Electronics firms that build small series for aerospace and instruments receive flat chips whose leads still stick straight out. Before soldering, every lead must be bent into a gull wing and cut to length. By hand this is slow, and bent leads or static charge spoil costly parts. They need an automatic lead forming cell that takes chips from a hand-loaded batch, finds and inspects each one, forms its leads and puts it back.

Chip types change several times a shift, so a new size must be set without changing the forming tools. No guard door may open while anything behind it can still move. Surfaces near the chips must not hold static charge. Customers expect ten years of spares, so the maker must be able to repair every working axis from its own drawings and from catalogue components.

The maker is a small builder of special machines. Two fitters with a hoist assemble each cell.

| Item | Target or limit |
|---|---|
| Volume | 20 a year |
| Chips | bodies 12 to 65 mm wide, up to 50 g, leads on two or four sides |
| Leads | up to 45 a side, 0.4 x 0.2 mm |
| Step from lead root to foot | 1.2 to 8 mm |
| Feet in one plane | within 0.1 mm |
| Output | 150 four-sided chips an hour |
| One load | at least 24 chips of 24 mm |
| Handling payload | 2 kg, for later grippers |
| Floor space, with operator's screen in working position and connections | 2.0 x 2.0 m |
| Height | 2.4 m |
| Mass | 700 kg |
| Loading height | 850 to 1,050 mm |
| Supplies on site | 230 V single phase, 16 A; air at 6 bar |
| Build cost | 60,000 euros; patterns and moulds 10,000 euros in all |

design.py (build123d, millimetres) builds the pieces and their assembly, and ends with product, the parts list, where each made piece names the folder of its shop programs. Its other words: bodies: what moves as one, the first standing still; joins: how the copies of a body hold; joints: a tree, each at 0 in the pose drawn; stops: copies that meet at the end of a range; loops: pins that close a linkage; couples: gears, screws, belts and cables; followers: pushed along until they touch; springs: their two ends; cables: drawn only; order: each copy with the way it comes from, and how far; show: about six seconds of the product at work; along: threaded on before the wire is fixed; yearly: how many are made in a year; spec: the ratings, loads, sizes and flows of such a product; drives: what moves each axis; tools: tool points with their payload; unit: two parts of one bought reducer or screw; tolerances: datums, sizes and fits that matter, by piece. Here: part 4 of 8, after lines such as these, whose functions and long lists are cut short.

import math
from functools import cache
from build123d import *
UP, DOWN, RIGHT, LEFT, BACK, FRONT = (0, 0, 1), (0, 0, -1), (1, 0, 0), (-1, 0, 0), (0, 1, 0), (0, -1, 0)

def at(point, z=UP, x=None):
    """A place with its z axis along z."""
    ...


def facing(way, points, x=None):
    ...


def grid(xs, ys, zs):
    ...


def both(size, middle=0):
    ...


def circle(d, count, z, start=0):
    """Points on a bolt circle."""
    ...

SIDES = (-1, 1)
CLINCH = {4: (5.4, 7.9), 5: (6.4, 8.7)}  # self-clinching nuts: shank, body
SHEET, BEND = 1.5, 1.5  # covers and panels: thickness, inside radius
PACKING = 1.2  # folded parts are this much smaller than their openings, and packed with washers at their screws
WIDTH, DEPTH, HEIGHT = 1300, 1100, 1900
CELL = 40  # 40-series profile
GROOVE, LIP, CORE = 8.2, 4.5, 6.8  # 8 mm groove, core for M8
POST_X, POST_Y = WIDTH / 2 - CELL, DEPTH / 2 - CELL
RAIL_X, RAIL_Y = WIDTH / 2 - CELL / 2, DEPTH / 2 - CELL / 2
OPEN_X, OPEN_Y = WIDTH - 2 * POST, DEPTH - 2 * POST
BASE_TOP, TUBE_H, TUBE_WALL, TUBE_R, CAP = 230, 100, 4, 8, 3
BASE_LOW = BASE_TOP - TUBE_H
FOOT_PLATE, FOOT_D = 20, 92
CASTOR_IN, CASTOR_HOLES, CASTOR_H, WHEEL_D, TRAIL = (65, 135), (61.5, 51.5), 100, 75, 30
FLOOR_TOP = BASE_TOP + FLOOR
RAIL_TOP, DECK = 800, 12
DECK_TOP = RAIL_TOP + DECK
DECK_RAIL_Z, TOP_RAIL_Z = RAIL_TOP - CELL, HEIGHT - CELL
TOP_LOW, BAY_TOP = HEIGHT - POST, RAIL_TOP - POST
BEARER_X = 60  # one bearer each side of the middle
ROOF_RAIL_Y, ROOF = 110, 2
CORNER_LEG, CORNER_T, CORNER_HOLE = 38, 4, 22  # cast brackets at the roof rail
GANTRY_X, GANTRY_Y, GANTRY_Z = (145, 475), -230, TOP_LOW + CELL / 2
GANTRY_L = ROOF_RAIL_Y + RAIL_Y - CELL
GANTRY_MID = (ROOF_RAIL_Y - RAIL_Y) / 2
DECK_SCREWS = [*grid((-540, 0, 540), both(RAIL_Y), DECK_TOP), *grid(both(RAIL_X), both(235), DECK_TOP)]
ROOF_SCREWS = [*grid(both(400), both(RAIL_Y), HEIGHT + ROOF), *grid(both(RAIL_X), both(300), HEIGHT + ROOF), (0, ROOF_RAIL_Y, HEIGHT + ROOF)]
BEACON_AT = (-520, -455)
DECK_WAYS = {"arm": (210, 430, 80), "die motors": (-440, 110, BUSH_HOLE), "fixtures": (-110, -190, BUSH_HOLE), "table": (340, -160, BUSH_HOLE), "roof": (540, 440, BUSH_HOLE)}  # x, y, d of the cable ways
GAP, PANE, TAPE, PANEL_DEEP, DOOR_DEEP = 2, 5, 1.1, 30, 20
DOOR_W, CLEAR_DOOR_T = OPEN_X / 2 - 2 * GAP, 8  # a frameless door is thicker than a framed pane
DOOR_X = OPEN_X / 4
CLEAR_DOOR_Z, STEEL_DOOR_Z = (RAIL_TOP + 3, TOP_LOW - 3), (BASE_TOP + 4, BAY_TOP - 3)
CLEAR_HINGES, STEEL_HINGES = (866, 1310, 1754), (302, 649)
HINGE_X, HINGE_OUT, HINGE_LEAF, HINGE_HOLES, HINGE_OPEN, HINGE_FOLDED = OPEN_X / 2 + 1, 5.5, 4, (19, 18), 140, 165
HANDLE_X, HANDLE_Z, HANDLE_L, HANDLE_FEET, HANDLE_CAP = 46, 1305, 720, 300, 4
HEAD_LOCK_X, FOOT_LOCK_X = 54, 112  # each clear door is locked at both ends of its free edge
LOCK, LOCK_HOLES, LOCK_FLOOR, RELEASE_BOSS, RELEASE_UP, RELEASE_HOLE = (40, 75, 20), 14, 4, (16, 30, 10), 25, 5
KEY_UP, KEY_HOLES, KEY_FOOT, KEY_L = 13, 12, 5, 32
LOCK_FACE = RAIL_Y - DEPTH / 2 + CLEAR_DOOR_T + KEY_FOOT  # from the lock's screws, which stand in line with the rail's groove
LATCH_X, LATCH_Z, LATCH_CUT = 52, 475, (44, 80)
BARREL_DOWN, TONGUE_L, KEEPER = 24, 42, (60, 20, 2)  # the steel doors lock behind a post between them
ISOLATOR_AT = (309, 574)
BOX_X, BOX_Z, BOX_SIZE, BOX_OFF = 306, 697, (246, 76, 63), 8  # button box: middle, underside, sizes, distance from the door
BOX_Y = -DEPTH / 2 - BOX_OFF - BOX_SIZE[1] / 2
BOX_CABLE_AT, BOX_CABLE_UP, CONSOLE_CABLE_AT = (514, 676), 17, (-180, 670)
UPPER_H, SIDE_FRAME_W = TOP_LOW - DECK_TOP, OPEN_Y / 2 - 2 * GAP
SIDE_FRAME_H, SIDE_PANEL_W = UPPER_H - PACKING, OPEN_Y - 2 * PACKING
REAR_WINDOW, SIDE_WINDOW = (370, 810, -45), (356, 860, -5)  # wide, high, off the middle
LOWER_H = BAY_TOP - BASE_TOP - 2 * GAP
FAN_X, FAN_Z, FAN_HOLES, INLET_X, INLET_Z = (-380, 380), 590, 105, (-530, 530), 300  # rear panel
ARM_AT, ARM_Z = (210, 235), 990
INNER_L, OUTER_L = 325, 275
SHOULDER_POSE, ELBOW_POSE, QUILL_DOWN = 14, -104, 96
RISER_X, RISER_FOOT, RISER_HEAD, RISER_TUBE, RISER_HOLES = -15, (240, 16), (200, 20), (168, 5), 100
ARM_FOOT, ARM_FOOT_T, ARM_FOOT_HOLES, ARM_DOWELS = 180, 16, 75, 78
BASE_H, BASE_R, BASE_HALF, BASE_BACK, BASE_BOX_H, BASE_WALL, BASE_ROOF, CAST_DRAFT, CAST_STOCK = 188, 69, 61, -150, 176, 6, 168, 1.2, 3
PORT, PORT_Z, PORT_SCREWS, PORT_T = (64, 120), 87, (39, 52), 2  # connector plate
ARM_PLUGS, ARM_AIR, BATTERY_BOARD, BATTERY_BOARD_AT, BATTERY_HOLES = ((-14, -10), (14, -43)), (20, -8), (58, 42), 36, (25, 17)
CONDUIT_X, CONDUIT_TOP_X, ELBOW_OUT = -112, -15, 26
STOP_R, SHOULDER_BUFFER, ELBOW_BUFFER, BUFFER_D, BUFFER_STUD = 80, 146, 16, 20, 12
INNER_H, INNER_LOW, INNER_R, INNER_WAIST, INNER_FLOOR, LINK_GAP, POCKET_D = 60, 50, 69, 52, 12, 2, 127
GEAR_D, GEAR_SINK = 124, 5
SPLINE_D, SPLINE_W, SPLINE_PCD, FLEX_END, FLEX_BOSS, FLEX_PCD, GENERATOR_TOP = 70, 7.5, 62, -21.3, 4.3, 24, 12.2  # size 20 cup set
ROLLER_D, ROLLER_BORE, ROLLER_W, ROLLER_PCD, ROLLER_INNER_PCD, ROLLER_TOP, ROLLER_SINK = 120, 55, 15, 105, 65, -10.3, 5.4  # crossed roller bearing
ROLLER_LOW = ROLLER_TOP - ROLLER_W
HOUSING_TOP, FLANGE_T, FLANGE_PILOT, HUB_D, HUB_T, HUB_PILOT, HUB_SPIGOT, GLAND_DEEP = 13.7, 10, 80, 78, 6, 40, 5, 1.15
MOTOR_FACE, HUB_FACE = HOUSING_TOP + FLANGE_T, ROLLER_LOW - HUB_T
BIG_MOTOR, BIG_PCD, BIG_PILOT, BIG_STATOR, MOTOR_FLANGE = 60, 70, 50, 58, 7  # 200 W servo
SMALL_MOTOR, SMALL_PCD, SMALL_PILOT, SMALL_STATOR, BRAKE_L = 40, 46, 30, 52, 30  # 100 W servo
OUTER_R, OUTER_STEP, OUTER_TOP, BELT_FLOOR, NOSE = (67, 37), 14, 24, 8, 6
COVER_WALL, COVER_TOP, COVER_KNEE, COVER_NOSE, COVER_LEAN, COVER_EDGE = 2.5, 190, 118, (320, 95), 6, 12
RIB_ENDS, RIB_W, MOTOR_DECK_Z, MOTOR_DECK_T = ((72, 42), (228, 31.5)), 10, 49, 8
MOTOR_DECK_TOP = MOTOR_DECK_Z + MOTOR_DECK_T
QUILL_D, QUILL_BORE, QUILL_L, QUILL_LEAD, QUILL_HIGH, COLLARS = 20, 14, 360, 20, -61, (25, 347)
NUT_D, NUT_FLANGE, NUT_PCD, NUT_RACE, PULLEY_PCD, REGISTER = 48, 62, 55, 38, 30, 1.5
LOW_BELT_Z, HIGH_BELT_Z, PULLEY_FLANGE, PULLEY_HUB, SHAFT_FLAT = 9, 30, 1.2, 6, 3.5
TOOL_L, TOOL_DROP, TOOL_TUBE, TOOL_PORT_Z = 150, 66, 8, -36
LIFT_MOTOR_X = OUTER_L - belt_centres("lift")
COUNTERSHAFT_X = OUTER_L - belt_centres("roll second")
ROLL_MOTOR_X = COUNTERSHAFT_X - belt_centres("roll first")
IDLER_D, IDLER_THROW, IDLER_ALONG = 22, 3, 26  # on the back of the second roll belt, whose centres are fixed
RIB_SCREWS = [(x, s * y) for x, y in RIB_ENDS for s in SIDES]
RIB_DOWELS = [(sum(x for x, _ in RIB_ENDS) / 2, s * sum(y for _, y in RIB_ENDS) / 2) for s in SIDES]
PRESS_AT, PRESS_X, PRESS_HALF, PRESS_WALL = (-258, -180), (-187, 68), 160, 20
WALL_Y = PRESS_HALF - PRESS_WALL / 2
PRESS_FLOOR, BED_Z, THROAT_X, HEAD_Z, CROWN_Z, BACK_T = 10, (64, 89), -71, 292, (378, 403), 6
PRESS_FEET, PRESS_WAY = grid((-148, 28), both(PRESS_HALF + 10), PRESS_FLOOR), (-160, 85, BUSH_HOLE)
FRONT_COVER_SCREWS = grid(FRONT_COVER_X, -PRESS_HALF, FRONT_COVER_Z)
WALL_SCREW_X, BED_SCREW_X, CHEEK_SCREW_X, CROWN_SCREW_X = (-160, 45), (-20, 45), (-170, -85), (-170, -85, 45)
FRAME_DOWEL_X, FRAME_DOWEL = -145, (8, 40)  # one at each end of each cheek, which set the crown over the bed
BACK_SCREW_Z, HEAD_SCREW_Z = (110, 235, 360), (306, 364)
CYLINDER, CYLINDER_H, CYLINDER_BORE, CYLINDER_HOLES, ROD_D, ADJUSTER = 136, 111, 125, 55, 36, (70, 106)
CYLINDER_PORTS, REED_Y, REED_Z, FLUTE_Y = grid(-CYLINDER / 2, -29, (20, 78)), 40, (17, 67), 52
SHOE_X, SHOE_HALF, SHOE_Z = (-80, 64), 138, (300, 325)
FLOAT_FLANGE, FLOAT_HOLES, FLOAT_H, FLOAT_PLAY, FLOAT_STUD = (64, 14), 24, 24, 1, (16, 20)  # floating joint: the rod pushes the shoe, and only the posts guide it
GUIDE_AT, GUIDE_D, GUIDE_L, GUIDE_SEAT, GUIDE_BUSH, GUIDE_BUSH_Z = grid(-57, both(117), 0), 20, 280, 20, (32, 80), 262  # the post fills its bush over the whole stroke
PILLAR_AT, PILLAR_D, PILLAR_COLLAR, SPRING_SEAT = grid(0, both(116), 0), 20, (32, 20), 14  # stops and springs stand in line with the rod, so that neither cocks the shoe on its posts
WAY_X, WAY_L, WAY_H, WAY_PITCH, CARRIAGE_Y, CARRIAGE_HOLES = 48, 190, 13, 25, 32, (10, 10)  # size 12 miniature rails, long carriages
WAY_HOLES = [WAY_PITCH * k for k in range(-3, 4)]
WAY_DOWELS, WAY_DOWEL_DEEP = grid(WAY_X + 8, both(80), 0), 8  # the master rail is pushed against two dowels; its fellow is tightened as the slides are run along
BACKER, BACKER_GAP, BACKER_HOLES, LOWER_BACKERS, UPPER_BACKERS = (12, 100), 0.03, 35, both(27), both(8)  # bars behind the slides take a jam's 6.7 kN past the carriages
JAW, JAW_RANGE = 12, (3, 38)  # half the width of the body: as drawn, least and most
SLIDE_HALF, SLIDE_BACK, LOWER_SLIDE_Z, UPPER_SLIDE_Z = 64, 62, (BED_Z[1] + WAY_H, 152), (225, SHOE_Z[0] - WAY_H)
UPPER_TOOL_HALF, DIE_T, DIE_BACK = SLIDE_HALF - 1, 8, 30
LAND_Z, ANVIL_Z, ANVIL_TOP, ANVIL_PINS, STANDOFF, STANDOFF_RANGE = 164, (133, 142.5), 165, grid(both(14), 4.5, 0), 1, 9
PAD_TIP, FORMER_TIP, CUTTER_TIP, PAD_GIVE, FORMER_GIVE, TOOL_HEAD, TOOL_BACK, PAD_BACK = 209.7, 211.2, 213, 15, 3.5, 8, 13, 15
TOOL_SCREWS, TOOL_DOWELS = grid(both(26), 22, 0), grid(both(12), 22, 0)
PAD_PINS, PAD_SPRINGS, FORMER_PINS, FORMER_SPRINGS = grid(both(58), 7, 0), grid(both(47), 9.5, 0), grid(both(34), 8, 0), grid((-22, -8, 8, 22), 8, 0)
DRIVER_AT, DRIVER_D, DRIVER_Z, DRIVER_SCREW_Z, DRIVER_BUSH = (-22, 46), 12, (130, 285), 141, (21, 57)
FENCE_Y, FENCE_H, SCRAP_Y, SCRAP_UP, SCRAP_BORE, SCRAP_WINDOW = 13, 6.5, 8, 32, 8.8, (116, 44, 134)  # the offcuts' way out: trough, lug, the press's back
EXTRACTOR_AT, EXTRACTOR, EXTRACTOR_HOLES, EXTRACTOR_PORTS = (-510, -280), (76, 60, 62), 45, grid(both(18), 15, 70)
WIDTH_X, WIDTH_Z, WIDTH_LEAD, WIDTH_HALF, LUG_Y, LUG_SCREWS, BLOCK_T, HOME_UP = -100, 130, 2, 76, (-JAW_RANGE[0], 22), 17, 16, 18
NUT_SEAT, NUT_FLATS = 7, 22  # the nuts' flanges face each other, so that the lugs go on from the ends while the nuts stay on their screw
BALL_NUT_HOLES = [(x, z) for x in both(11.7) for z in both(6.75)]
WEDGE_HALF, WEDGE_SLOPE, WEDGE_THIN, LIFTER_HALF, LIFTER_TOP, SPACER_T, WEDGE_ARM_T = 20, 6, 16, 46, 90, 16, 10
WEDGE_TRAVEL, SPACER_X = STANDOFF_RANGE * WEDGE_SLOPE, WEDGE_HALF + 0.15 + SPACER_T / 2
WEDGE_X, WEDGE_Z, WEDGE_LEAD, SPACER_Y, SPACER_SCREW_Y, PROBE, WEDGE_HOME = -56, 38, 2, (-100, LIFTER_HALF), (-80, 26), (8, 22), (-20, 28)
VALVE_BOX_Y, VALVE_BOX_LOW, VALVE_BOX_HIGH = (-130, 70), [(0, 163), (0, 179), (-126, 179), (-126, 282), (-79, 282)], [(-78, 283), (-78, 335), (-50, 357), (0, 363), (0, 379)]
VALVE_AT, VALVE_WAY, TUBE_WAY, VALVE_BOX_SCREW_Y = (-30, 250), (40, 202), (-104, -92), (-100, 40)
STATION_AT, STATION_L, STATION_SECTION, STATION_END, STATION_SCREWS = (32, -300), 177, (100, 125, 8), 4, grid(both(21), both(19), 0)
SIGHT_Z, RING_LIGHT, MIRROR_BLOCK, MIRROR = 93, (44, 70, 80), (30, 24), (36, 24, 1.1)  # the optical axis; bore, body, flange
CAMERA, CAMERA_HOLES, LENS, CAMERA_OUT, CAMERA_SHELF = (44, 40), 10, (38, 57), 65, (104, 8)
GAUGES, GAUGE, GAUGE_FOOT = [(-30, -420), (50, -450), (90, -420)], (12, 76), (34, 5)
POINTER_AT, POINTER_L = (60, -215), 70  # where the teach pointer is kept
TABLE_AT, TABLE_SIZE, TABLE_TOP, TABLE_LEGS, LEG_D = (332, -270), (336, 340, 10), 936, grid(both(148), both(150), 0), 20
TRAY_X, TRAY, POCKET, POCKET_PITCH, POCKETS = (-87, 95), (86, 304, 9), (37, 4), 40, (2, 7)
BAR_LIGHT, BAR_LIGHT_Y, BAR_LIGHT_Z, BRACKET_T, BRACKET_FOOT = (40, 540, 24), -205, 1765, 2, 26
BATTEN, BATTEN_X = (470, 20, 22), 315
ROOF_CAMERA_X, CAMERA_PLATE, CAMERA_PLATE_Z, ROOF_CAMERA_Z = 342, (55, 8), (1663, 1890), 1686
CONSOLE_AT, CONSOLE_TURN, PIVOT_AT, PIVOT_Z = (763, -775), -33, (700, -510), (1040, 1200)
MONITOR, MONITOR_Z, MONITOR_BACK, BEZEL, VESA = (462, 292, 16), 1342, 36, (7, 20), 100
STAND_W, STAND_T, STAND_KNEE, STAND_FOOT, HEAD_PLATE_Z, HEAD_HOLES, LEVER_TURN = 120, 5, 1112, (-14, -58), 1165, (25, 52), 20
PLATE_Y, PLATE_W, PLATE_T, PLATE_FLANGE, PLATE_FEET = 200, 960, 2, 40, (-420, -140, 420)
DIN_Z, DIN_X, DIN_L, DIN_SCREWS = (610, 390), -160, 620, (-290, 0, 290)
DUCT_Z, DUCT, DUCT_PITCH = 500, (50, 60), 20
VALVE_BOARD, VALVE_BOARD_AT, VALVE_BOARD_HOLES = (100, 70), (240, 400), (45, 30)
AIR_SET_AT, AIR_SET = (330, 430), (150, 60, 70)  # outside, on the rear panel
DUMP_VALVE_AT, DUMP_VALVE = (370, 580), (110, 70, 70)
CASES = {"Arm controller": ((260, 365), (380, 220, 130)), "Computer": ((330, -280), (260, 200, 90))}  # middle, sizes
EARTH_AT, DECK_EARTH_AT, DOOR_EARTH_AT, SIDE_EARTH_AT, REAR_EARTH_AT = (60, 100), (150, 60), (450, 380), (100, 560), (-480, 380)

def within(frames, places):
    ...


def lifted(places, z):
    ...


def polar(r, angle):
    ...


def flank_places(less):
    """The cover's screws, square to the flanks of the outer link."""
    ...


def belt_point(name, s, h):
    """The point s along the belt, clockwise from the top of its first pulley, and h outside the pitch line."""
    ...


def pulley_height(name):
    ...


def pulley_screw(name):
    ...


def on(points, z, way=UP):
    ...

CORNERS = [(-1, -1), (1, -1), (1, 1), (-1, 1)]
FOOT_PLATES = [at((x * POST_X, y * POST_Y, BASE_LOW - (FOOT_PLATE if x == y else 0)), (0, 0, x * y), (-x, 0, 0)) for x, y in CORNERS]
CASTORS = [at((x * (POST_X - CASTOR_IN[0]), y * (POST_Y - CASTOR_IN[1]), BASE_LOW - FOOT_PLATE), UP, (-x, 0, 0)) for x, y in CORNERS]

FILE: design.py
RAILS = {  # name: places, length, cores
    "Deck rail": ([Pos(0, y, DECK_RAIL_Z) for y in both(RAIL_Y)], OPEN_X, both(CELL / 2)),
    "Side rail": ([at((x, 0, DECK_RAIL_Z), UP, BACK) for x in both(RAIL_X)], OPEN_Y, both(CELL / 2)),
    "Bearer": ([at((x, 0, DECK_RAIL_Z), UP, BACK) for x in both(BEARER_X)], 2 * RAIL_Y - CELL, both(CELL / 2)),
    "Top rail": ([Pos(0, y, TOP_RAIL_Z) for y in both(RAIL_Y)], OPEN_X, both(CELL / 2)),
    "Top side rail": ([at((x, 0, TOP_RAIL_Z), UP, BACK) for x in both(RAIL_X)], OPEN_Y, both(CELL / 2)),
    "Roof rail": ([Pos(0, ROOF_RAIL_Y, TOP_RAIL_Z)], 2 * RAIL_X - CELL, both(CELL / 2)),
    "Gantry rail": ([at((x, GANTRY_MID, GANTRY_Z), UP, BACK) for x in GANTRY_X], GANTRY_L, 0),
    "Gantry bar": ([Pos(sum(GANTRY_X) / 2, GANTRY_Y, GANTRY_Z)], GANTRY_X[1] - GANTRY_X[0] - CELL, 0),
}
UPPER_MID, LOWER_MID = (DECK_TOP + TOP_LOW) / 2, (BASE_TOP + BAY_TOP) / 2
REAR_FRAMES = [at((x, DEPTH / 2 + SHEET, UPPER_MID), FRONT, RIGHT) for x in both(DOOR_X)]
SIDE_FRAMES = [at((s * WIDTH / 2, y, UPPER_MID - PACKING / 2), (-s, 0, 0), (0, -s, 0)) for s in SIDES for y in both(OPEN_Y / 4)]
HANDLE_SEATS = facing(BACK, grid(both(HANDLE_X), -DEPTH / 2 + CLEAR_DOOR_T, both(HANDLE_FEET, HANDLE_Z)))
SIDE_PANELS = [at((s * WIDTH / 2, 0, LOWER_MID), (-s, 0, 0), (0, -s, 0)) for s in SIDES]
REAR_PANEL = at((0, DEPTH / 2 + SHEET, LOWER_MID), FRONT, RIGHT)
FRAME_SCREWS = {end: within(SIDE_FRAMES, facing((0, -end, 0), grid(both(SIDE_FRAME_W / 4 + 20), end * (SIDE_FRAME_H / 2 - SHEET), CELL / 2))) for end in SIDES}
PANEL_SCREWS = within(SIDE_PANELS, [at((s * (SIDE_PANEL_W / 2 - SHEET), y, CELL / 2), (-s, 0, 0)) for s in SIDES for y in both(LOWER_H / 3)])
REAR_FRAME_SCREWS = facing(DOWN, grid(both(DOOR_W / 4 + 20), (-UPPER_H / 2 - DECK - CELL / 2, UPPER_H / 2 + CELL / 2), 0))
REAR_PANEL_SCREWS = facing(DOWN, grid(both(OPEN_X / 2 + CELL / 2), both(LOWER_H / 3), 0), BACK)
HINGES = {kind: [at((s * HINGE_X, -DEPTH / 2 - HINGE_OUT, z), (0, 0, s), (s, 0, 0)) for s in SIDES for z in levels] for kind, levels in (("clear", CLEAR_HINGES), ("steel", STEEL_HINGES))}
LEAF_SCREWS = {side: facing(FRONT, grid(side * HINGE_HOLES[0], HINGE_OUT - HINGE_LEAF, both(HINGE_HOLES[1])), UP) for side in SIDES}
HEAD_LOCKS, FOOT_LOCKS = [at((x, -RAIL_Y, TOP_LOW), DOWN, LEFT) for x in both(HEAD_LOCK_X)], [Pos(x, -RAIL_Y, DECK_TOP) for x in both(FOOT_LOCK_X)]
LOCKS, LOCK_SCREWS = [lock for door in zip(HEAD_LOCKS, FOOT_LOCKS) for lock in door], facing(UP, grid(both(LOCK_HOLES), 0, LOCK_FLOOR))
KEYS, KEY_TAPS = within(LOCKS, [at((0, LOCK_FACE - KEY_FOOT, KEY_UP), BACK)]), facing(DOWN, grid(both(KEY_HOLES), 0, 0))
HANDLES, HANDLE_ENDS = facing(FRONT, grid(both(HANDLE_X), -DEPTH / 2, HANDLE_Z)), [at((0, s * (HANDLE_L / 2 - HANDLE_CAP), 50), (0, s, 0)) for s in SIDES]
CORNER_BRACKETS = [at((s * (RAIL_X - CELL / 2), ROOF_RAIL_Y - CELL / 2, GANTRY_Z), UP, way) for s, way in zip(SIDES, (FRONT, LEFT))]
CORNER_SCREWS = [at((CORNER_HOLE, CORNER_T, 0), BACK), at((CORNER_T, CORNER_HOLE, 0), RIGHT)]
LATCHES = facing(FRONT, grid(both(LATCH_X), -DEPTH / 2, LATCH_Z))
TONGUES = [latch * Pos(0, -BARREL_DOWN, 0) * Rot(0, 0, turn) for latch, turn in zip(LATCHES, (0, 180))]
ISOLATOR = at((ISOLATOR_AT[0], -DEPTH / 2, ISOLATOR_AT[1]), FRONT)
BEACON = Pos(*BEACON_AT, HEIGHT + ROOF)
DECK_THREADS, FLOOR_HOLES = [], []  # size and points, from what stands on the deck and in the bay
DECK_THREADS.append((5, [tuple(place.position) for place in within(FOOT_LOCKS, LOCK_SCREWS)]))
# Arm: the frames of its links
ARM_BASE = Pos(*ARM_AT, ARM_Z) * Rot(0, 0, -90)
INNER_LINK = ARM_BASE * Pos(0, 0, BASE_H + LINK_GAP) * Rot(0, 0, SHOULDER_POSE)
OUTER_LINK = INNER_LINK * Pos(INNER_L, 0, INNER_H + LINK_GAP) * Rot(0, 0, ELBOW_POSE)
QUILL = OUTER_LINK * Pos(OUTER_L, 0, QUILL_HIGH - QUILL_DOWN)
NOZZLE = QUILL * Pos(TOOL_L, 0, -TOOL_DROP)
GEARS = [ARM_BASE * at((0, 0, BASE_H - GEAR_SINK + MOTOR_FACE), DOWN), OUTER_LINK * Pos(0, 0, GEAR_SINK - MOTOR_FACE)]
OUTPUTS = [INNER_LINK * at((0, 0, INNER_H - INNER_FLOOR + HUB_FACE), DOWN), INNER_LINK * Pos(INNER_L, 0, INNER_FLOOR - HUB_FACE)]
BIG_MOTORS = lifted(GEARS, MOTOR_FACE)
LIFT_MOTOR, ROLL_MOTOR = (OUTER_LINK * Pos(x, 0, MOTOR_DECK_TOP) for x in (LIFT_MOTOR_X, ROLL_MOTOR_X))
SCREW_NUT, SPLINE_NUT = OUTER_LINK * Pos(OUTER_L, 0, MOTOR_DECK_TOP), OUTER_LINK * at((OUTER_L, 0, -NOSE), DOWN)
SCREW_NUT_IN, SPLINE_NUT_IN = MOTOR_DECK_TOP - HIGH_BELT_Z - pulley_height("lift"), NOSE + LOW_BELT_Z
LIFT_PULLEY, ROLL_PULLEY, COUNTER_WHEEL = (OUTER_LINK * Pos(x, 0, HIGH_BELT_Z) for x in (LIFT_MOTOR_X, ROLL_MOTOR_X, COUNTERSHAFT_X))
COUNTER_PINION = OUTER_LINK * Pos(COUNTERSHAFT_X, 0, LOW_BELT_Z)
IDLER_AT = tuple(round(v, 2) for v in Vector(COUNTERSHAFT_X, 0) + Vector(belt_point("roll second", IDLER_ALONG, 0.83 + IDLER_D / 2 - IDLER_THROW)))[:2]
COUNTER_BEARINGS = [OUTER_LINK * Pos(COUNTERSHAFT_X, 0, z) for z in (BELT_FLOOR - 5, MOTOR_DECK_Z)]
SHOULDER_BUFFERS = [polar(STOP_R, s * SHOULDER_BUFFER) for s in SIDES]
RISER = Pos(ARM_AT[0], ARM_AT[1] - RISER_X, DECK_TOP)
PORT_PLATE = ARM_BASE * at((BASE_BACK, 0, PORT_Z), LEFT, FRONT)
BATTERY_POSTS = grid(both(BATTERY_HOLES[0]), both(BATTERY_HOLES[1], BATTERY_BOARD_AT), PORT_T)
CONDUIT_ENDS = [ARM_BASE * Pos(CONDUIT_X, 0, BASE_BOX_H), OUTER_LINK * Pos(CONDUIT_TOP_X, 0, COVER_TOP)]
USER_GLAND = OUTER_LINK * Pos(CONDUIT_TOP_X + 45, 0, COVER_TOP)
DECK_THREADS.append((10, grid(both(RISER_HOLES, ARM_AT[0]), both(RISER_HOLES, ARM_AT[1] - RISER_X), 0)))
# Press: its frames and screws
PRESS = Pos(*PRESS_AT, DECK_TOP)
HALVES = [PRESS * Rot(0, 0, turn) * Pos(0, JAW, 0) for turn in (0, 180)]
LUGS = [PRESS * at((WIDTH_X, s * JAW, WIDTH_Z), (0, 0, s), RIGHT) for s in (1, -1)]
BEARING_BLOCKS = [PRESS * at((WIDTH_X, s * WIDTH_HALF, WIDTH_Z), UP, (s, 0, 0)) for s in (1, -1)]
WIDTH_BEARINGS = within(BEARING_BLOCKS, [at((0, 0, 0), BACK)])
WIDTH_MOTOR, WEDGE_MOTOR = (PRESS * at((x, PRESS_HALF, z), FRONT, way) for x, z, way in ((WIDTH_X, WIDTH_Z, DOWN), (WEDGE_X, WEDGE_Z, DOWN)))
WEDGE = PRESS * Pos(0, LIFTER_HALF + WEDGE_TRAVEL - STANDOFF * WEDGE_SLOPE, PRESS_FLOOR)
WEDGE_NUT = WEDGE * at((WEDGE_X, WEDGE_ARM_T, WEDGE_Z - PRESS_FLOOR), BACK)
WEDGE_STOP = (0, LIFTER_HALF + WEDGE_TRAVEL + WEDGE_ARM_T + 4)
LIFTER = PRESS * Pos(0, 0, STANDOFF)
HOME_SWITCH = BEARING_BLOCKS[1] * at((0, JAW_RANGE[1] + LUG_Y[1] + 1 - WIDTH_HALF, HOME_UP), BACK)
WEDGE_SWITCH_TAP = at((WEDGE_HOME[0], PRESS_WALL / 2, WEDGE_HOME[1]), BACK)
WEDGE_SWITCH = PRESS * at((WEDGE_HOME[0], LIFTER_HALF + WEDGE_TRAVEL + WEDGE_ARM_T + 1, WEDGE_HOME[1]), BACK)
BACKING_BARS = within(PRESS, on(grid(LOWER_BACKERS, 0, 0), BED_Z[1]) + on(grid(UPPER_BACKERS, 0, 0), SHOE_Z[0], DOWN))
SCRAP_PORTS = facing(LEFT, grid(-20, SCRAP_Y, both(SCRAP_UP)))
SCRAP_FITTINGS = [lug * port for lug, port in zip(LUGS, SCRAP_PORTS[::-1])]
EXTRACTOR_PLACE, EXTRACTOR_SCREWS = Pos(*EXTRACTOR_AT, DECK_TOP), facing(UP, grid(both(EXTRACTOR_HOLES), EXTRACTOR[1] / 2, 3))
CYLINDER_SEAT = PRESS * Pos(0, 0, CROWN_Z[1])
FLOAT_TAPS = facing(DOWN, grid(both(FLOAT_HOLES), both(FLOAT_HOLES), 0))
WAYS = [PRESS * Pos(x, 0, BED_Z[1]) for x in both(WAY_X)] + [PRESS * at((x, 0, SHOE_Z[0]), DOWN) for x in both(WAY_X)]
VALVE_BOX = PRESS * Pos(PRESS_X[0] - BACK_T - SHEET / 2, 0, 0)
VALVE = PRESS * at((PRESS_X[0] - BACK_T - 22, *VALVE_AT), RIGHT, UP)
VALVE_PORTS = [*facing(BACK, grid(both(11.25), 17.5, 11)), at((0, -17.5, 11), FRONT)]
VALVE_SCREWS = [(VALVE_AT[0] + 13, z) for z in both(11, VALVE_AT[1])]
VALVE_BOX_SCREWS = [(y, z) for y in VALVE_BOX_SCREW_Y for z in (VALVE_BOX_LOW[0][1] + 6, VALVE_BOX_HIGH[-1][1] - 6)]
FLOOR_SCREWS = grid(WALL_SCREW_X, both(WALL_Y), 0) + grid(both(SPACER_X), SPACER_SCREW_Y, 0)
FRAME_DOWELS = grid(FRAME_DOWEL_X, both(WALL_Y), 0)
BLOCK_SCREWS = grid(both(14, WIDTH_X), both(WIDTH_HALF + BLOCK_T / 2), 0)
CARRIAGE_SCREWS = grid([x for middle in both(WAY_X) for x in both(CARRIAGE_HOLES[0], middle)], both(CARRIAGE_HOLES[1], CARRIAGE_Y), 0)

DECK_THREADS.append((8, [(x + PRESS_AT[0], y + PRESS_AT[1], 0) for x, y, _ in PRESS_FEET]))
DECK_THREADS.append((5, [tuple(place.position) for place in within(EXTRACTOR_PLACE, EXTRACTOR_SCREWS)] + [(*POINTER_AT, 0)]))
DECK_WAYS["press"] = (PRESS_AT[0] + PRESS_WAY[0], PRESS_AT[1] + PRESS_WAY[1], PRESS_WAY[2] + 4)
# Inspection station, tray table and roof
STATION = Pos(*STATION_AT, DECK_TOP)
STATION_ENDS = [STATION * at((s * STATION_L / 2, 0, 0), (s, 0, 0), (0, s, 0)) for s in SIDES]
SHELF_MIDDLE = SIGHT_Z - CAMERA[0] / 2 - CAMERA_SHELF[1] / 2
SIGHT_SHELF = STATION * Pos(-STATION_L / 2 - STATION_END, 0, SHELF_MIDDLE)
CAMERAS = [STATION * at((-STATION_L / 2 - STATION_END - CAMERA_OUT, 0, SIGHT_Z), LEFT, FRONT),
           at((ROOF_CAMERA_X, GANTRY_Y + CELL / 2 - CAMERA[0] / 2, ROOF_CAMERA_Z), UP, LEFT)]
CAMERA_FOOT = facing(FRONT, grid(both(CAMERA_HOLES), -CAMERA[0] / 2, CAMERA[1] / 2))
TABLE = Pos(*TABLE_AT, TABLE_TOP - TABLE_SIZE[2])
LEGS = [Pos(TABLE_AT[0] + x, TABLE_AT[1] + y, DECK_TOP) for x, y, _ in TABLE_LEGS]
TRAYS = [TABLE * Pos(x, 0, TABLE_SIZE[2]) for x in TRAY_X]
BAR_LIGHTS = [Pos(x, BAR_LIGHT_Y, BAR_LIGHT_Z) for x in GANTRY_X]
BAR_LIGHT_TAPS = [at((x, s * BAR_LIGHT[1] / 2, BAR_LIGHT[2] / 2), (0, s, 0)) for s in SIDES for x in both(10)]
LIGHT_BRACKETS = [at((x, BAR_LIGHT_Y + s * BAR_LIGHT[1] / 2, TOP_LOW), UP, (s, 0, 0)) for x in GANTRY_X for s in SIDES]
BATTENS = facing(DOWN, grid(both(BATTEN_X), -RAIL_Y, TOP_LOW))
HANGER_SCREWS = [*within(LIGHT_BRACKETS, [at((0, 10 - BRACKET_FOOT, -BRACKET_T), DOWN, BACK)]), *within(BATTENS, facing(UP, grid(both(BATTEN[0] / 2 - 10), 0, 2)))]
PLATE_SCREWS = facing(BACK, grid(both(16, ROOF_CAMERA_X), GANTRY_Y + CELL / 2 + CAMERA_PLATE[1], GANTRY_Z))
DECK_THREADS.append((6, [tuple(place.position) for place in within(STATION, on(STATION_SCREWS, 0)) + on(GAUGES, 0) + LEGS]))
# Console and button box
CONSOLE = Pos(*CONSOLE_AT, 0) * Rot(0, 0, CONSOLE_TURN)
SCREEN = CONSOLE * Pos(0, 0, MONITOR_Z)
VESA_TAPS = facing(BACK, grid(both(VESA / 2), MONITOR_BACK, both(VESA / 2)))
HEAD_TAPS = within(CONSOLE, facing(FRONT, grid(both(HEAD_HOLES[0]), MONITOR_BACK + STAND_T, HEAD_PLATE_Z + HEAD_HOLES[1])))
LEVER_TAP = CONSOLE * at((0, MONITOR_BACK + STAND_T, HEAD_PLATE_Z), FRONT)
PANEL_WAYS = within(SIDE_PANELS, [at((-CONSOLE_CABLE_AT[0], CONSOLE_CABLE_AT[1] - LOWER_MID, 0), DOWN)])
BOX = Pos(BOX_X, BOX_Y, BOX_Z)
BOX_TOP = BOX * Pos(0, 0, BOX_SIZE[2])
BOX_EARS = [BOX * at((s * BOX_SIZE[0] / 2, y, 18), (s, 0, 0)) for s in SIDES for y in both(18)]
BOX_GLANDS = [BOX * at((BOX_SIZE[0] / 2, 0, BOX_CABLE_UP), RIGHT), at((BOX_CABLE_AT[0], -DEPTH / 2, BOX_CABLE_AT[1]), FRONT)]
# Electrics bay
DIN_RAILS = facing(FRONT, grid(DIN_X, PLATE_Y, DIN_Z))
DUCT_PLACE, DUMP_VALVE_PLACE, BOARD_PLACE = (at((x, PLATE_Y, z), FRONT) for x, z in ((DIN_X, DUCT_Z), DUMP_VALVE_AT, VALVE_BOARD_AT))
AIR_SET_PLACE = at((AIR_SET_AT[0], DEPTH / 2 + SHEET, AIR_SET_AT[1]), BACK, LEFT)
AIR_SET_NUTS = facing(UP, grid(both(AIR_SET[0] / 2 + 7, AIR_SET_AT[0]), AIR_SET_AT[1] - LOWER_MID, SHEET))
RAIL_AND_DUCT_SCREWS = [*within(DIN_RAILS, facing(UP, grid(DIN_SCREWS, 0, 1))), *within(DUCT_PLACE, facing(UP, grid(DIN_SCREWS, 0, 2)))]
AIR_SET_SCREWS, DUMP_VALVE_SCREWS = (within(place, facing(UP, grid(both(unit[0] / 2 + 7), 0, 3))) for place, unit in ((AIR_SET_PLACE, AIR_SET), (DUMP_VALVE_PLACE, DUMP_VALVE)))
PLATE_NUTS = [(place.position.X, PLATE_Y + PLATE_T, place.position.Z) for place in RAIL_AND_DUCT_SCREWS + DUMP_VALVE_SCREWS]
PLATE_HEAD_SCREWS = facing(DOWN, grid(both(BEARER_X), PLATE_Y + 24, BAY_TOP - PACKING - PLATE_T))
BOARD_POSTS = grid(both(VALVE_BOARD_HOLES[0], VALVE_BOARD_AT[0]), PLATE_Y + PLATE_T, both(VALVE_BOARD_HOLES[1], VALVE_BOARD_AT[1]))
FLOOR_POINTS = grid(PLATE_FEET, PLATE_Y + 24, 0) + [p for (x, y), (w, depth, _) in CASES.values() for p in grid(both(w / 2 + 10, x), both(depth / 2 - 20, y), 0)]
FANS = within(REAR_PANEL, facing(UP, grid(FAN_X, FAN_Z - LOWER_MID, SHEET)))
FAN_TAPS = facing(DOWN, grid(both(FAN_HOLES / 2), both(FAN_HOLES / 2), 0))
INLETS = facing(BACK, grid(INLET_X, DEPTH / 2 + SHEET, INLET_Z))
EARTH_SEATS = [Pos(*EARTH_AT, FLOOR_TOP), at((*DECK_EARTH_AT, RAIL_TOP), DOWN)]
EARTH_STUDS = [*facing(BACK, grid(both(DOOR_EARTH_AT[0]), SHEET - DEPTH / 2, DOOR_EARTH_AT[1])), *[at((s * (WIDTH / 2 - SHEET), *SIDE_EARTH_AT), (-s, 0, 0)) for s in SIDES],
               at((REAR_EARTH_AT[0], DEPTH / 2, REAR_EARTH_AT[1]), FRONT)]
DECK_THREADS.append((5, [(*DECK_EARTH_AT, 0)]))
FLOOR_HOLES.append((CLINCH[5][0], FLOOR_POINTS + [(*EARTH_AT, 0)]))

# Where each copy stands
PLACES = {
    "Base beam": [at((0, s * POST_Y, BASE_TOP - TUBE_H / 2), UP, (-s, 0, 0)) for s in SIDES],
    "Base tie": [at((x, 0, BASE_TOP - TUBE_H / 2), UP, BACK) for x in (-POST_X, 0, POST_X)],
    "Beam cap": [at((x * (WIDTH / 2 - CAP), y * POST_Y, BASE_TOP - TUBE_H / 2), (x, 0, 0)) for x, y in CORNERS],
    "Foot plate": FOOT_PLATES,
    "Bay floor": [Pos(0, 0, BASE_TOP)],
    "Door keeper": [Pos(0, -DEPTH / 2 + DOOR_DEEP + KEEPER[1] / 2, BASE_TOP)],
    "Levelling foot": [Pos(x * POST_X, y * POST_Y, 0) for x, y in CORNERS],
    "Foot lock nut": [at((x * POST_X, y * POST_Y, BASE_LOW - FOOT_PLATE), DOWN) for x, y in CORNERS],
    "Castor fork": CASTORS,
    "Castor wheel": within(CASTORS, [at((-TRAIL, 0, WHEEL_D / 2 - CASTOR_H), BACK)]),
    "Castor screw": within(CASTORS, facing(DOWN, grid(both(CASTOR_HOLES[0] / 2), both(CASTOR_HOLES[1] / 2), -2.5))),
    "Post": [Pos(x * POST_X, y * POST_Y, BASE_TOP) * Rot(0, 0, 180 + 90 * k) for k, (x, y) in enumerate(CORNERS)],
    "Post screw": [place for x, y in CORNERS for place in facing(DOWN, grid(both(CELL / 2, x * POST_X), both(CELL / 2, y * POST_Y), BASE_TOP - TUBE_WALL))],
    **{name: places for name, (places, _, _) in RAILS.items()},
    **{name + " screw": within(places, [at(p, (s, 0, 0)) for s in SIDES for p in grid(s * (length / 2 + LIP), 0, cores)]) for name, (places, length, cores) in RAILS.items()},
    "Corner bracket": CORNER_BRACKETS,
    "Deck": [Pos(0, 0, RAIL_TOP)],
    "Deck screw": facing(UP, DECK_SCREWS),
    "Deck nut": [at((x, y, RAIL_TOP - LIP), UP, BACK if abs(x) == RAIL_X else RIGHT) for x, y, _ in DECK_SCREWS],
    "Arm cable bush": [Pos(*DECK_WAYS["arm"][:2], DECK_TOP)],
    "Cable bush": [Pos(*DECK_WAYS[way][:2], DECK_TOP) for way in ("die motors", "fixtures", "table", "roof")] + within(PRESS, on([PRESS_WAY], PRESS_FLOOR)),
    "Roof": [Pos(0, 0, HEIGHT)],
    "Roof screw": facing(UP, ROOF_SCREWS),
    "Roof nut": [at((x, y, HEIGHT - LIP), UP, BACK if abs(x) == RAIL_X else RIGHT) for x, y, _ in ROOF_SCREWS],
    "Roof foam": [Pos(0, 0, HEIGHT)],
    "Beacon base": [BEACON],
    "Beacon green lens": [BEACON * Pos(0, 0, 56)],
    "Beacon amber lens": [BEACON * Pos(0, 0, 100)],
    "Beacon red lens": [BEACON * Pos(0, 0, 144)],
    "Beacon cap": [BEACON * Pos(0, 0, 188)],
    "Beacon nut": [at((*BEACON_AT, HEIGHT), DOWN)],
    "Rear window frame": REAR_FRAMES,
    "Side window frame": SIDE_FRAMES,
    "Rear window tape": within(REAR_FRAMES, [Pos(0, REAR_WINDOW[2], SHEET)]),
    "Rear window": within(REAR_FRAMES, [Pos(0, REAR_WINDOW[2], SHEET + TAPE)]),
    "Side window tape": within(SIDE_FRAMES, [Pos(0, SIDE_WINDOW[2], SHEET)]),
    "Side window": within(SIDE_FRAMES, [Pos(0, SIDE_WINDOW[2], SHEET + TAPE)]),
    "Window sill screw": FRAME_SCREWS[-1],
    "Window head screw": FRAME_SCREWS[1],
    "Rear window screw": within(REAR_FRAMES, REAR_FRAME_SCREWS),
    "Packing washer": lifted(FRAME_SCREWS[1] + PANEL_SCREWS, -SHEET - PACKING) + lifted(PLATE_HEAD_SCREWS, -PLATE_T - PACKING),
    "Window nut": lifted(lifted(FRAME_SCREWS[1], -PACKING) + within(REAR_FRAMES, REAR_FRAME_SCREWS), -SHEET - LIP),
    "Side panel": SIDE_PANELS,
    "Rear panel": [REAR_PANEL],
    "Panel screw": PANEL_SCREWS,
    "Rear panel screw": within(REAR_PANEL, REAR_PANEL_SCREWS),
    "Panel nut": lifted(lifted(PANEL_SCREWS, -PACKING) + within(REAR_PANEL, REAR_PANEL_SCREWS), -SHEET - LIP),
    "Clear door": [at((0, -DEPTH / 2 + (CLEAR_DOOR_T if s < 0 else 0), sum(CLEAR_DOOR_Z) / 2), UP, (s, 0, 0)) for s in SIDES],
    "Left steel door": [at((-DOOR_X, -DEPTH / 2, sum(STEEL_DOOR_Z) / 2), BACK)],
    "Right steel door": [at((DOOR_X, -DEPTH / 2, sum(STEEL_DOOR_Z) / 2), BACK)],
    "Hinge frame leaf": HINGES["clear"] + HINGES["steel"],
    "Clear door hinge leaf": HINGES["clear"],
    "Steel door hinge leaf": HINGES["steel"],
    "Hinge screw": within(HINGES["clear"] + HINGES["steel"], LEAF_SCREWS[1]),
    "Hinge nut": lifted(within(HINGES["clear"] + HINGES["steel"], LEAF_SCREWS[1]), -HINGE_LEAF - LIP),
    "Clear door screw": within(HINGES["clear"], LEAF_SCREWS[-1]),
    "Steel door screw": within(HINGES["steel"], LEAF_SCREWS[-1]),
    "Clear door backing": within(HINGES["clear"], [at((-HINGE_HOLES[0], HINGE_OUT + CLEAR_DOOR_T, 0), BACK)]),
    "Steel door backing": within(HINGES["steel"], [at((-HINGE_HOLES[0], HINGE_OUT + SHEET, 0), BACK)]),
    "Door handle": HANDLES,
    "Handle cap": within(HANDLES, HANDLE_ENDS),
    "Handle washer": HANDLE_SEATS,
    "Handle screw": lifted(HANDLE_SEATS, 1.6),
    "Guard lock": LOCKS,
    "Lock key": KEYS,
    "Lock key screw": lifted(within(KEYS, KEY_TAPS), CLEAR_DOOR_T),
    "Flush latch": LATCHES,
    "Latch tongue": TONGUES,
    "Latch screw": within(LATCHES, facing(DOWN, grid(0, both(LATCH_CUT[1] / 2 + 7), -SHEET))),
    "Isolator": [ISOLATOR],
    "Isolator knob": [ISOLATOR * Pos(0, 0, 10)],
    "Isolator nut": [ISOLATOR * at((0, 0, -SHEET), DOWN)],
    "Isolator shroud": [ISOLATOR],
    "Riser foot": [RISER],
    "Riser tube": [RISER * Pos(0, 0, RISER_FOOT[1])],
    "Riser head": [RISER * Pos(0, 0, ARM_Z - RISER_HEAD[1] - DECK_TOP) * Rot(0, 0, 180)],
    "Riser washer": within(RISER, facing(UP, grid(both(RISER_HOLES), both(RISER_HOLES), RISER_FOOT[1]))),
    "Riser screw": within(RISER, facing(UP, grid(both(RISER_HOLES), both(RISER_HOLES), RISER_FOOT[1] + 2))),
    "Arm dowel": within(ARM_BASE, facing(UP, grid(RISER_X + ARM_FOOT_HOLES - 20, both(ARM_DOWELS), -11))),
    "Arm base": [ARM_BASE],
    "Arm base screw": within(ARM_BASE, facing(UP, grid(both(ARM_FOOT_HOLES, RISER_X), both(ARM_FOOT_HOLES), ARM_FOOT_T - 2))),
    "Connector plate": [PORT_PLATE],
    "Connector plate screw": within(PORT_PLATE, facing(UP, grid(both(PORT_SCREWS[0]), both(PORT_SCREWS[1]), PORT_T))),
    **{f"Arm {kind} connector": [PORT_PLATE * Pos(*p, PORT_T)] for kind, p in zip(("power", "signal"), ARM_PLUGS)},
    **{f"Arm {kind} connector nut": [PORT_PLATE * at((*p, 0), DOWN)] for kind, p in zip(("power", "signal"), ARM_PLUGS)},
    "Air gland": [PORT_PLATE * Pos(*ARM_AIR, PORT_T), USER_GLAND],
    "Air gland nut": [PORT_PLATE * at((*ARM_AIR, 0), DOWN), USER_GLAND * at((0, 0, -COVER_WALL), DOWN)],
    "Battery board standoff": within(PORT_PLATE, facing(DOWN, BATTERY_POSTS)),
    "Battery board": [PORT_PLATE * at((0, BATTERY_BOARD_AT, PORT_T - 8), DOWN)],
    "Battery board screw": lifted(within(PORT_PLATE, facing(DOWN, BATTERY_POSTS)), 9.6),
    "Shoulder buffer": within(ARM_BASE, on(SHOULDER_BUFFERS, BASE_BOX_H)),
    "Elbow buffer": [INNER_LINK * Pos(INNER_L, 0, INNER_LOW) * Pos(*polar(STOP_R, 180 + s * ELBOW_BUFFER)) for s in SIDES],
    "Stop screw": [link * at((STOP_R, 0, 0), DOWN) for link in (INNER_LINK, OUTER_LINK)],
    "Conduit gland": CONDUIT_ENDS[:1],
    "Conduit elbow": CONDUIT_ENDS[1:],
    "Conduit nut": [end * at((0, 0, -t), DOWN) for end, t in zip(CONDUIT_ENDS, (BASE_BOX_H - BASE_ROOF + 2, COVER_WALL))],
    "Joint motor stator": BIG_MOTORS,
    "Joint motor rotor": BIG_MOTORS,
    "Joint motor encoder": lifted(BIG_MOTORS, BIG_STATOR),
    "Joint motor screw": within(BIG_MOTORS, facing(UP, circle(BIG_PCD, 4, MOTOR_FLANGE, 45))),
    "Motor flange": GEARS,
    "Shaft key": GEARS,
    "Generator washer": lifted(GEARS, -1),
    "Generator screw, thread lock": within(GEARS, [at((0, 0, -1), DOWN)]),
    "Gear housing": GEARS,
    "Motor O-ring": lifted(GEARS, MOTOR_FACE - GLAND_DEEP / 2),
    "Flange O-ring": lifted(GEARS, HOUSING_TOP - GLAND_DEEP / 2),
    "Bearing O-ring": lifted(GEARS, ROLLER_TOP + GLAND_DEEP / 2),
    **{f"{joint} {part}": [frames[k]] for k, joint in enumerate(("Shoulder", "Elbow")) for part, frames in (("circular spline", GEARS), ("wave generator", GEARS), ("flexspline", OUTPUTS))},
    "Circular spline screw, thread lock": within(GEARS, facing(UP, circle(SPLINE_PCD, 12, SPLINE_W))),
    "Flexspline screw, thread lock": within(OUTPUTS, facing(UP, circle(FLEX_PCD, 8, FLEX_END + FLEX_BOSS))),
    "Output hub": OUTPUTS,
    "Crossed roller outer ring": GEARS,
    "Crossed roller inner ring": OUTPUTS,
    "Gear unit screw": within(GEARS, facing(DOWN, circle(ROLLER_PCD, 8, ROLLER_LOW + ROLLER_SINK, 22.5))),
    "Link screw, thread lock": within(OUTPUTS, facing(DOWN, circle(ROLLER_INNER_PCD, 8, HUB_FACE - INNER_FLOOR + 5.5))),
    "Inner link": [INNER_LINK],
    "Outer link": [OUTER_LINK],
    "Arm cover": [OUTER_LINK],
    "Cover screw": within(OUTER_LINK, flank_places(-1)),
    "Motor deck": [OUTER_LINK * Pos(0, 0, MOTOR_DECK_Z)],
    "Motor deck dowel": [OUTER_LINK * Pos(*p, MOTOR_DECK_Z - 8) for p in RIB_DOWELS],
    "Motor deck screw": [OUTER_LINK * Pos(*p, MOTOR_DECK_TOP) for p in RIB_SCREWS],
    "Lift motor stator": [LIFT_MOTOR],
    "Lift motor rotor": [LIFT_MOTOR],
    "Lift motor brake": [LIFT_MOTOR * Pos(0, 0, SMALL_STATOR)],
    "Lift motor encoder": [LIFT_MOTOR * Pos(0, 0, SMALL_STATOR + BRAKE_L)],
    "Roll motor stator": [ROLL_MOTOR],
    "Roll motor rotor": [ROLL_MOTOR],
    "Roll motor encoder": [ROLL_MOTOR * Pos(0, 0, SMALL_STATOR)],
    "Quill motor screw": within([LIFT_MOTOR, ROLL_MOTOR], facing(UP, circle(SMALL_PCD, 2, MOTOR_FLANGE, 45))),
    "Quill motor nut": within([LIFT_MOTOR, ROLL_MOTOR], facing(UP, circle(SMALL_PCD, 2, -MOTOR_DECK_T, 45))),
    "Lift motor pulley": [LIFT_PULLEY],
    "Roll motor pulley": [ROLL_PULLEY],
    "Countershaft": [OUTER_LINK * Pos(COUNTERSHAFT_X, 0, 0)],
    "Countershaft wheel": [COUNTER_WHEEL],
    "Countershaft pinion": [COUNTER_PINION],
    "Pulley set screw, thread lock": [place * pulley_screw(name) * Pos(0, 0, SHAFT_FLAT - 4) for place, name in ((LIFT_PULLEY, "lift"), (ROLL_PULLEY, "roll first"), (COUNTER_PINION, "roll second"), (COUNTER_WHEEL, "roll first"))],
    "Countershaft bearing outer ring": COUNTER_BEARINGS,
    "Countershaft bearing inner ring": COUNTER_BEARINGS,
    "Lift belt": lifted([LIFT_PULLEY], PULLEY_FLANGE + 0.65),
    "First roll belt": lifted([ROLL_PULLEY], PULLEY_FLANGE + 0.65),
    "Second roll belt": lifted([COUNTER_PINION], PULLEY_FLANGE + 0.65),
    "Belt idler": [OUTER_LINK * Pos(*IDLER_AT, BELT_FLOOR)],
    "Idler screw, thread lock": [OUTER_LINK * at((*IDLER_AT, 0), DOWN)],
    "Screw nut bearing": [SCREW_NUT],
    "Screw nut": [SCREW_NUT],
    "Spline nut bearing": [SPLINE_NUT],
    "Spline nut": [SPLINE_NUT],
    "Nut bearing screw": within([SCREW_NUT, SPLINE_NUT], facing(UP, circle(NUT_PCD, 4, 6, 45))),
    "Screw nut pulley": [OUTER_LINK * Pos(OUTER_L, 0, HIGH_BELT_Z)],
    "Spline nut pulley": [OUTER_LINK * Pos(OUTER_L, 0, LOW_BELT_Z)],
    "Nut pulley screw, thread lock": [nut * place for nut, z in ((SCREW_NUT, SCREW_NUT_IN), (SPLINE_NUT, SPLINE_NUT_IN)) for place in facing(DOWN, circle(PULLEY_PCD, 4, -z - 8))],
    "Quill": [QUILL],
    "Stop collar": [QUILL * Pos(0, 0, z) for z in COLLARS],
    "Tool holder": [QUILL],
    "Tool set screw, thread lock": [QUILL * at((0, -QUILL_D / 2 + 1 - 10, 10), FRONT)],
    "Tool plug, thread sealant": [QUILL * at((0, 0, -TOOL_DROP - 12), DOWN)],
    "Tool fitting": [QUILL * at((11, 0, TOOL_PORT_Z), RIGHT)],
    "Tool tube": [QUILL * at((0, 0, -TOOL_DROP), RIGHT)],
    "Nozzle block": [NOZZLE],
    "Cup fitting": [NOZZLE * at((0, 0, -6), DOWN)],
    "Suction cup": [NOZZLE * at((0, 0, -6), DOWN)],
    **{name: [PRESS] for name in ("Press floor", "Press bed", "Press crown", "Upper shoe")},
    "Press foot screw": within(PRESS, facing(UP, PRESS_FEET)),
    "Press floor screw": within(PRESS, on(FLOOR_SCREWS, 0, DOWN)),
    "Press front wall": [PRESS * Pos(0, -WALL_Y, 0)],
    "Press front cover": [PRESS * at((0, -PRESS_HALF, 0), FRONT)],
    "Press rear wall": [PRESS * Pos(0, WALL_Y, 0)],
    "Wedge spacer": [PRESS * Pos(x, 0, 0) for x in both(SPACER_X)],
    "Wedge stop": within(PRESS, on([WEDGE_STOP], 0)),
    "Bed screw": within(PRESS, facing(UP, grid(BED_SCREW_X, both(WALL_Y), BED_Z[1] - 9))),
    "Front cheek": [PRESS * Pos(0, -WALL_Y, 0)],
    "Rear cheek": [PRESS * Pos(0, WALL_Y, 0)],
    "Cheek screw": within(PRESS, facing(DOWN, grid(CHEEK_SCREW_X, both(WALL_Y), BED_Z[0] + 11)) + facing(UP, grid(CROWN_SCREW_X, both(WALL_Y), CROWN_Z[1] - 11))),
    "Frame dowel": within(PRESS, on(FRAME_DOWELS, BED_Z[0]) + on(FRAME_DOWELS, CROWN_Z[1], DOWN)),
    "Head cover": [PRESS * at((PRESS_X[1], 0, 0), RIGHT)],
    "Head cover screw": within(PRESS, facing(RIGHT, grid(PRESS_X[1] + SHEET, both(WALL_Y), HEAD_SCREW_Z)) + lifted(facing(FRONT, FRONT_COVER_SCREWS), SHEET)),
    "Press back": [PRESS * at((PRESS_X[0] - BACK_T, 0, 0), RIGHT)],
    "Press back screw": within(PRESS, facing(LEFT, grid(PRESS_X[0] - BACK_T, both(WALL_Y), BACK_SCREW_Z))),
    "Press back bush": [PRESS * at((PRESS_X[0], *VALVE_WAY), RIGHT)],
    "Valve box tray": [VALVE_BOX],
    "Valve box hood": [VALVE_BOX],
    "Valve box wall": [VALVE_BOX * at((0, y, 0), FRONT) for y in (VALVE_BOX_Y[0], VALVE_BOX_Y[1] + SHEET)],
    "Valve box screw": within(VALVE_BOX, facing(LEFT, [(-SHEET / 2, y, z) for y, z in VALVE_BOX_SCREWS])),
    "Valve box grommet": [VALVE_BOX * Pos(*TUBE_WAY, VALVE_BOX_LOW[-1][1] - SHEET / 2)],
    "Ram valve": [VALVE],
    "Ram valve screw": within(PRESS, facing(LEFT, [(PRESS_X[0] - BACK_T - 22, y, z) for y, z in VALVE_SCREWS])),
    "Valve fitting": within(VALVE, VALVE_PORTS),
    "Cylinder body": [CYLINDER_SEAT],
    "Cylinder rod": [CYLINDER_SEAT],
    "Cylinder screw": within(CYLINDER_SEAT, facing(UP, grid(both(CYLINDER_HOLES), both(CYLINDER_HOLES), CYLINDER_H - 11))),
    "Cylinder fitting": within(CYLINDER_SEAT, facing(LEFT, CYLINDER_PORTS)),
    "Reed switch": [CYLINDER_SEAT * Pos(-CYLINDER / 2, REED_Y, z) for z in REED_Z],
    **{name: [PRESS * Pos(0, 0, SHOE_Z[1])] for name in ("Floating joint housing", "Floating joint stud, thread lock")},
    "Shoe screw, thread lock": within(PRESS * Pos(0, 0, SHOE_Z[0] + 7), FLOAT_TAPS),
    "Guide post": within(PRESS, on(GUIDE_AT, BED_Z[1] - GUIDE_SEAT)),
    "Guide post screw": within(PRESS, on(GUIDE_AT, BED_Z[0], DOWN)),
    "Ram spring": within(PRESS, on(PILLAR_AT, BED_Z[1] + PILLAR_COLLAR[1])),
    "Guide bush": within(PRESS, on(GUIDE_AT, GUIDE_BUSH_Z)),
    "Stop pillar": within(PRESS, on(PILLAR_AT, BED_Z[1])),
    "Pillar collar": within(PRESS, on(PILLAR_AT, BED_Z[1])),
    "Stop pillar screw": within(PRESS, on(PILLAR_AT, BED_Z[0] + 9, DOWN)),
    "Die rail": WAYS,
    "Die rail screw": within(WAYS, facing(UP, grid(0, WAY_HOLES, 3.5))),
    "Die rail dowel": within(PRESS, on(WAY_DOWELS, BED_Z[1] - WAY_DOWEL_DEEP) + on(WAY_DOWELS, SHOE_Z[0] + WAY_DOWEL_DEEP, DOWN)),
    "Backing bar": BACKING_BARS,
    "Die carriage": [half * at((x, CARRIAGE_Y, z), way) for z, way in ((BED_Z[1], UP), (SHOE_Z[0], DOWN)) for half in HALVES for x in both(WAY_X)],

    "Carriage screw": within(HALVES, on(CARRIAGE_SCREWS, LOWER_SLIDE_Z[0] + 13)) + within(HALVES, on(CARRIAGE_SCREWS, UPPER_SLIDE_Z[1] - 13, DOWN)),
    **{name: HALVES for name in ("Lower slide", "Upper slide", "Bottom cutter", "Top cutter", "Pressure pad", "Top former")},
    "Forming anvil": lifted(HALVES, STANDOFF),
    "Anvil pin": within(HALVES, on(ANVIL_PINS, LIFTER_TOP + STANDOFF)),
    "Anvil bush": within(HALVES, on(ANVIL_PINS, ANVIL_Z[0], DOWN)),
    "Scrap fence": lifted(HALVES, LOWER_SLIDE_Z[1] + DIE_T),
    "Die screw": within(HALVES, on(TOOL_SCREWS, LOWER_SLIDE_Z[1] + DIE_T + FENCE_H - 4.4)) + within(BACKING_BARS, facing(UP, grid(0, both(BACKER_HOLES), 8))),
    "Cutter screw": within(HALVES, on(TOOL_SCREWS, UPPER_SLIDE_Z[0] - 3.6, DOWN)),
    "Cutter dowel": within(HALVES, on(TOOL_DOWELS, LOWER_SLIDE_Z[1] - 8)) + within(HALVES, on(TOOL_DOWELS, UPPER_SLIDE_Z[0] + 8, DOWN)),
    "Pad pin": within(HALVES, on(PAD_PINS, UPPER_SLIDE_Z[0])),
    "Former pin": within(HALVES, on(FORMER_PINS, UPPER_SLIDE_Z[0])),
    "Tool bush": within(HALVES, on(PAD_PINS, UPPER_SLIDE_Z[0] + TOOL_HEAD + PAD_GIVE) + on(FORMER_PINS, UPPER_SLIDE_Z[0] + TOOL_HEAD + FORMER_GIVE)),
    "Pad spring": within(HALVES, on(PAD_SPRINGS, UPPER_SLIDE_Z[0] + TOOL_HEAD)),
    "Former spring": within(HALVES, on(FORMER_SPRINGS, UPPER_SLIDE_Z[0] + TOOL_HEAD)),
    "Driver pin": within(HALVES, on([DRIVER_AT], DRIVER_Z[0])),
    "Driver set screw, thread lock": within(HALVES, [at((DRIVER_AT[0], DRIVER_AT[1] + DRIVER_D / 2 + 10, DRIVER_SCREW_Z), BACK)]),
    "Driver bush": within(HALVES, on([DRIVER_AT], UPPER_SLIDE_Z[0])),
    "Nut lug": LUGS,
    "Scrap fitting": SCRAP_FITTINGS,
    "Scrap extractor": [EXTRACTOR_PLACE],
    "Deck fixing screw": within(EXTRACTOR_PLACE, EXTRACTOR_SCREWS) + within(FOOT_LOCKS, LOCK_SCREWS),
    "Lug screw": within(LUGS, facing(LEFT, grid(-SLIDE_HALF - WIDTH_X - 10, sum(LUG_Y) / 2, both(LUG_SCREWS)))),
    "Width nut": within(LUGS, [at((0, NUT_SEAT, 0), FRONT)]),
    "Width nut screw": within(LUGS, facing(BACK, [(x, LUG_Y[1], z) for x, z in BALL_NUT_HOLES])),
    "Width screw": [PRESS * at((WIDTH_X, 0, WIDTH_Z), BACK)],
    "Bearing block": BEARING_BLOCKS,
    "Bearing block screw": within(PRESS, on(BLOCK_SCREWS, BED_Z[0] + 7, DOWN)),
    "Width bearing outer ring": WIDTH_BEARINGS,
    "Width bearing inner ring": WIDTH_BEARINGS,
    "Home switch": [HOME_SWITCH],
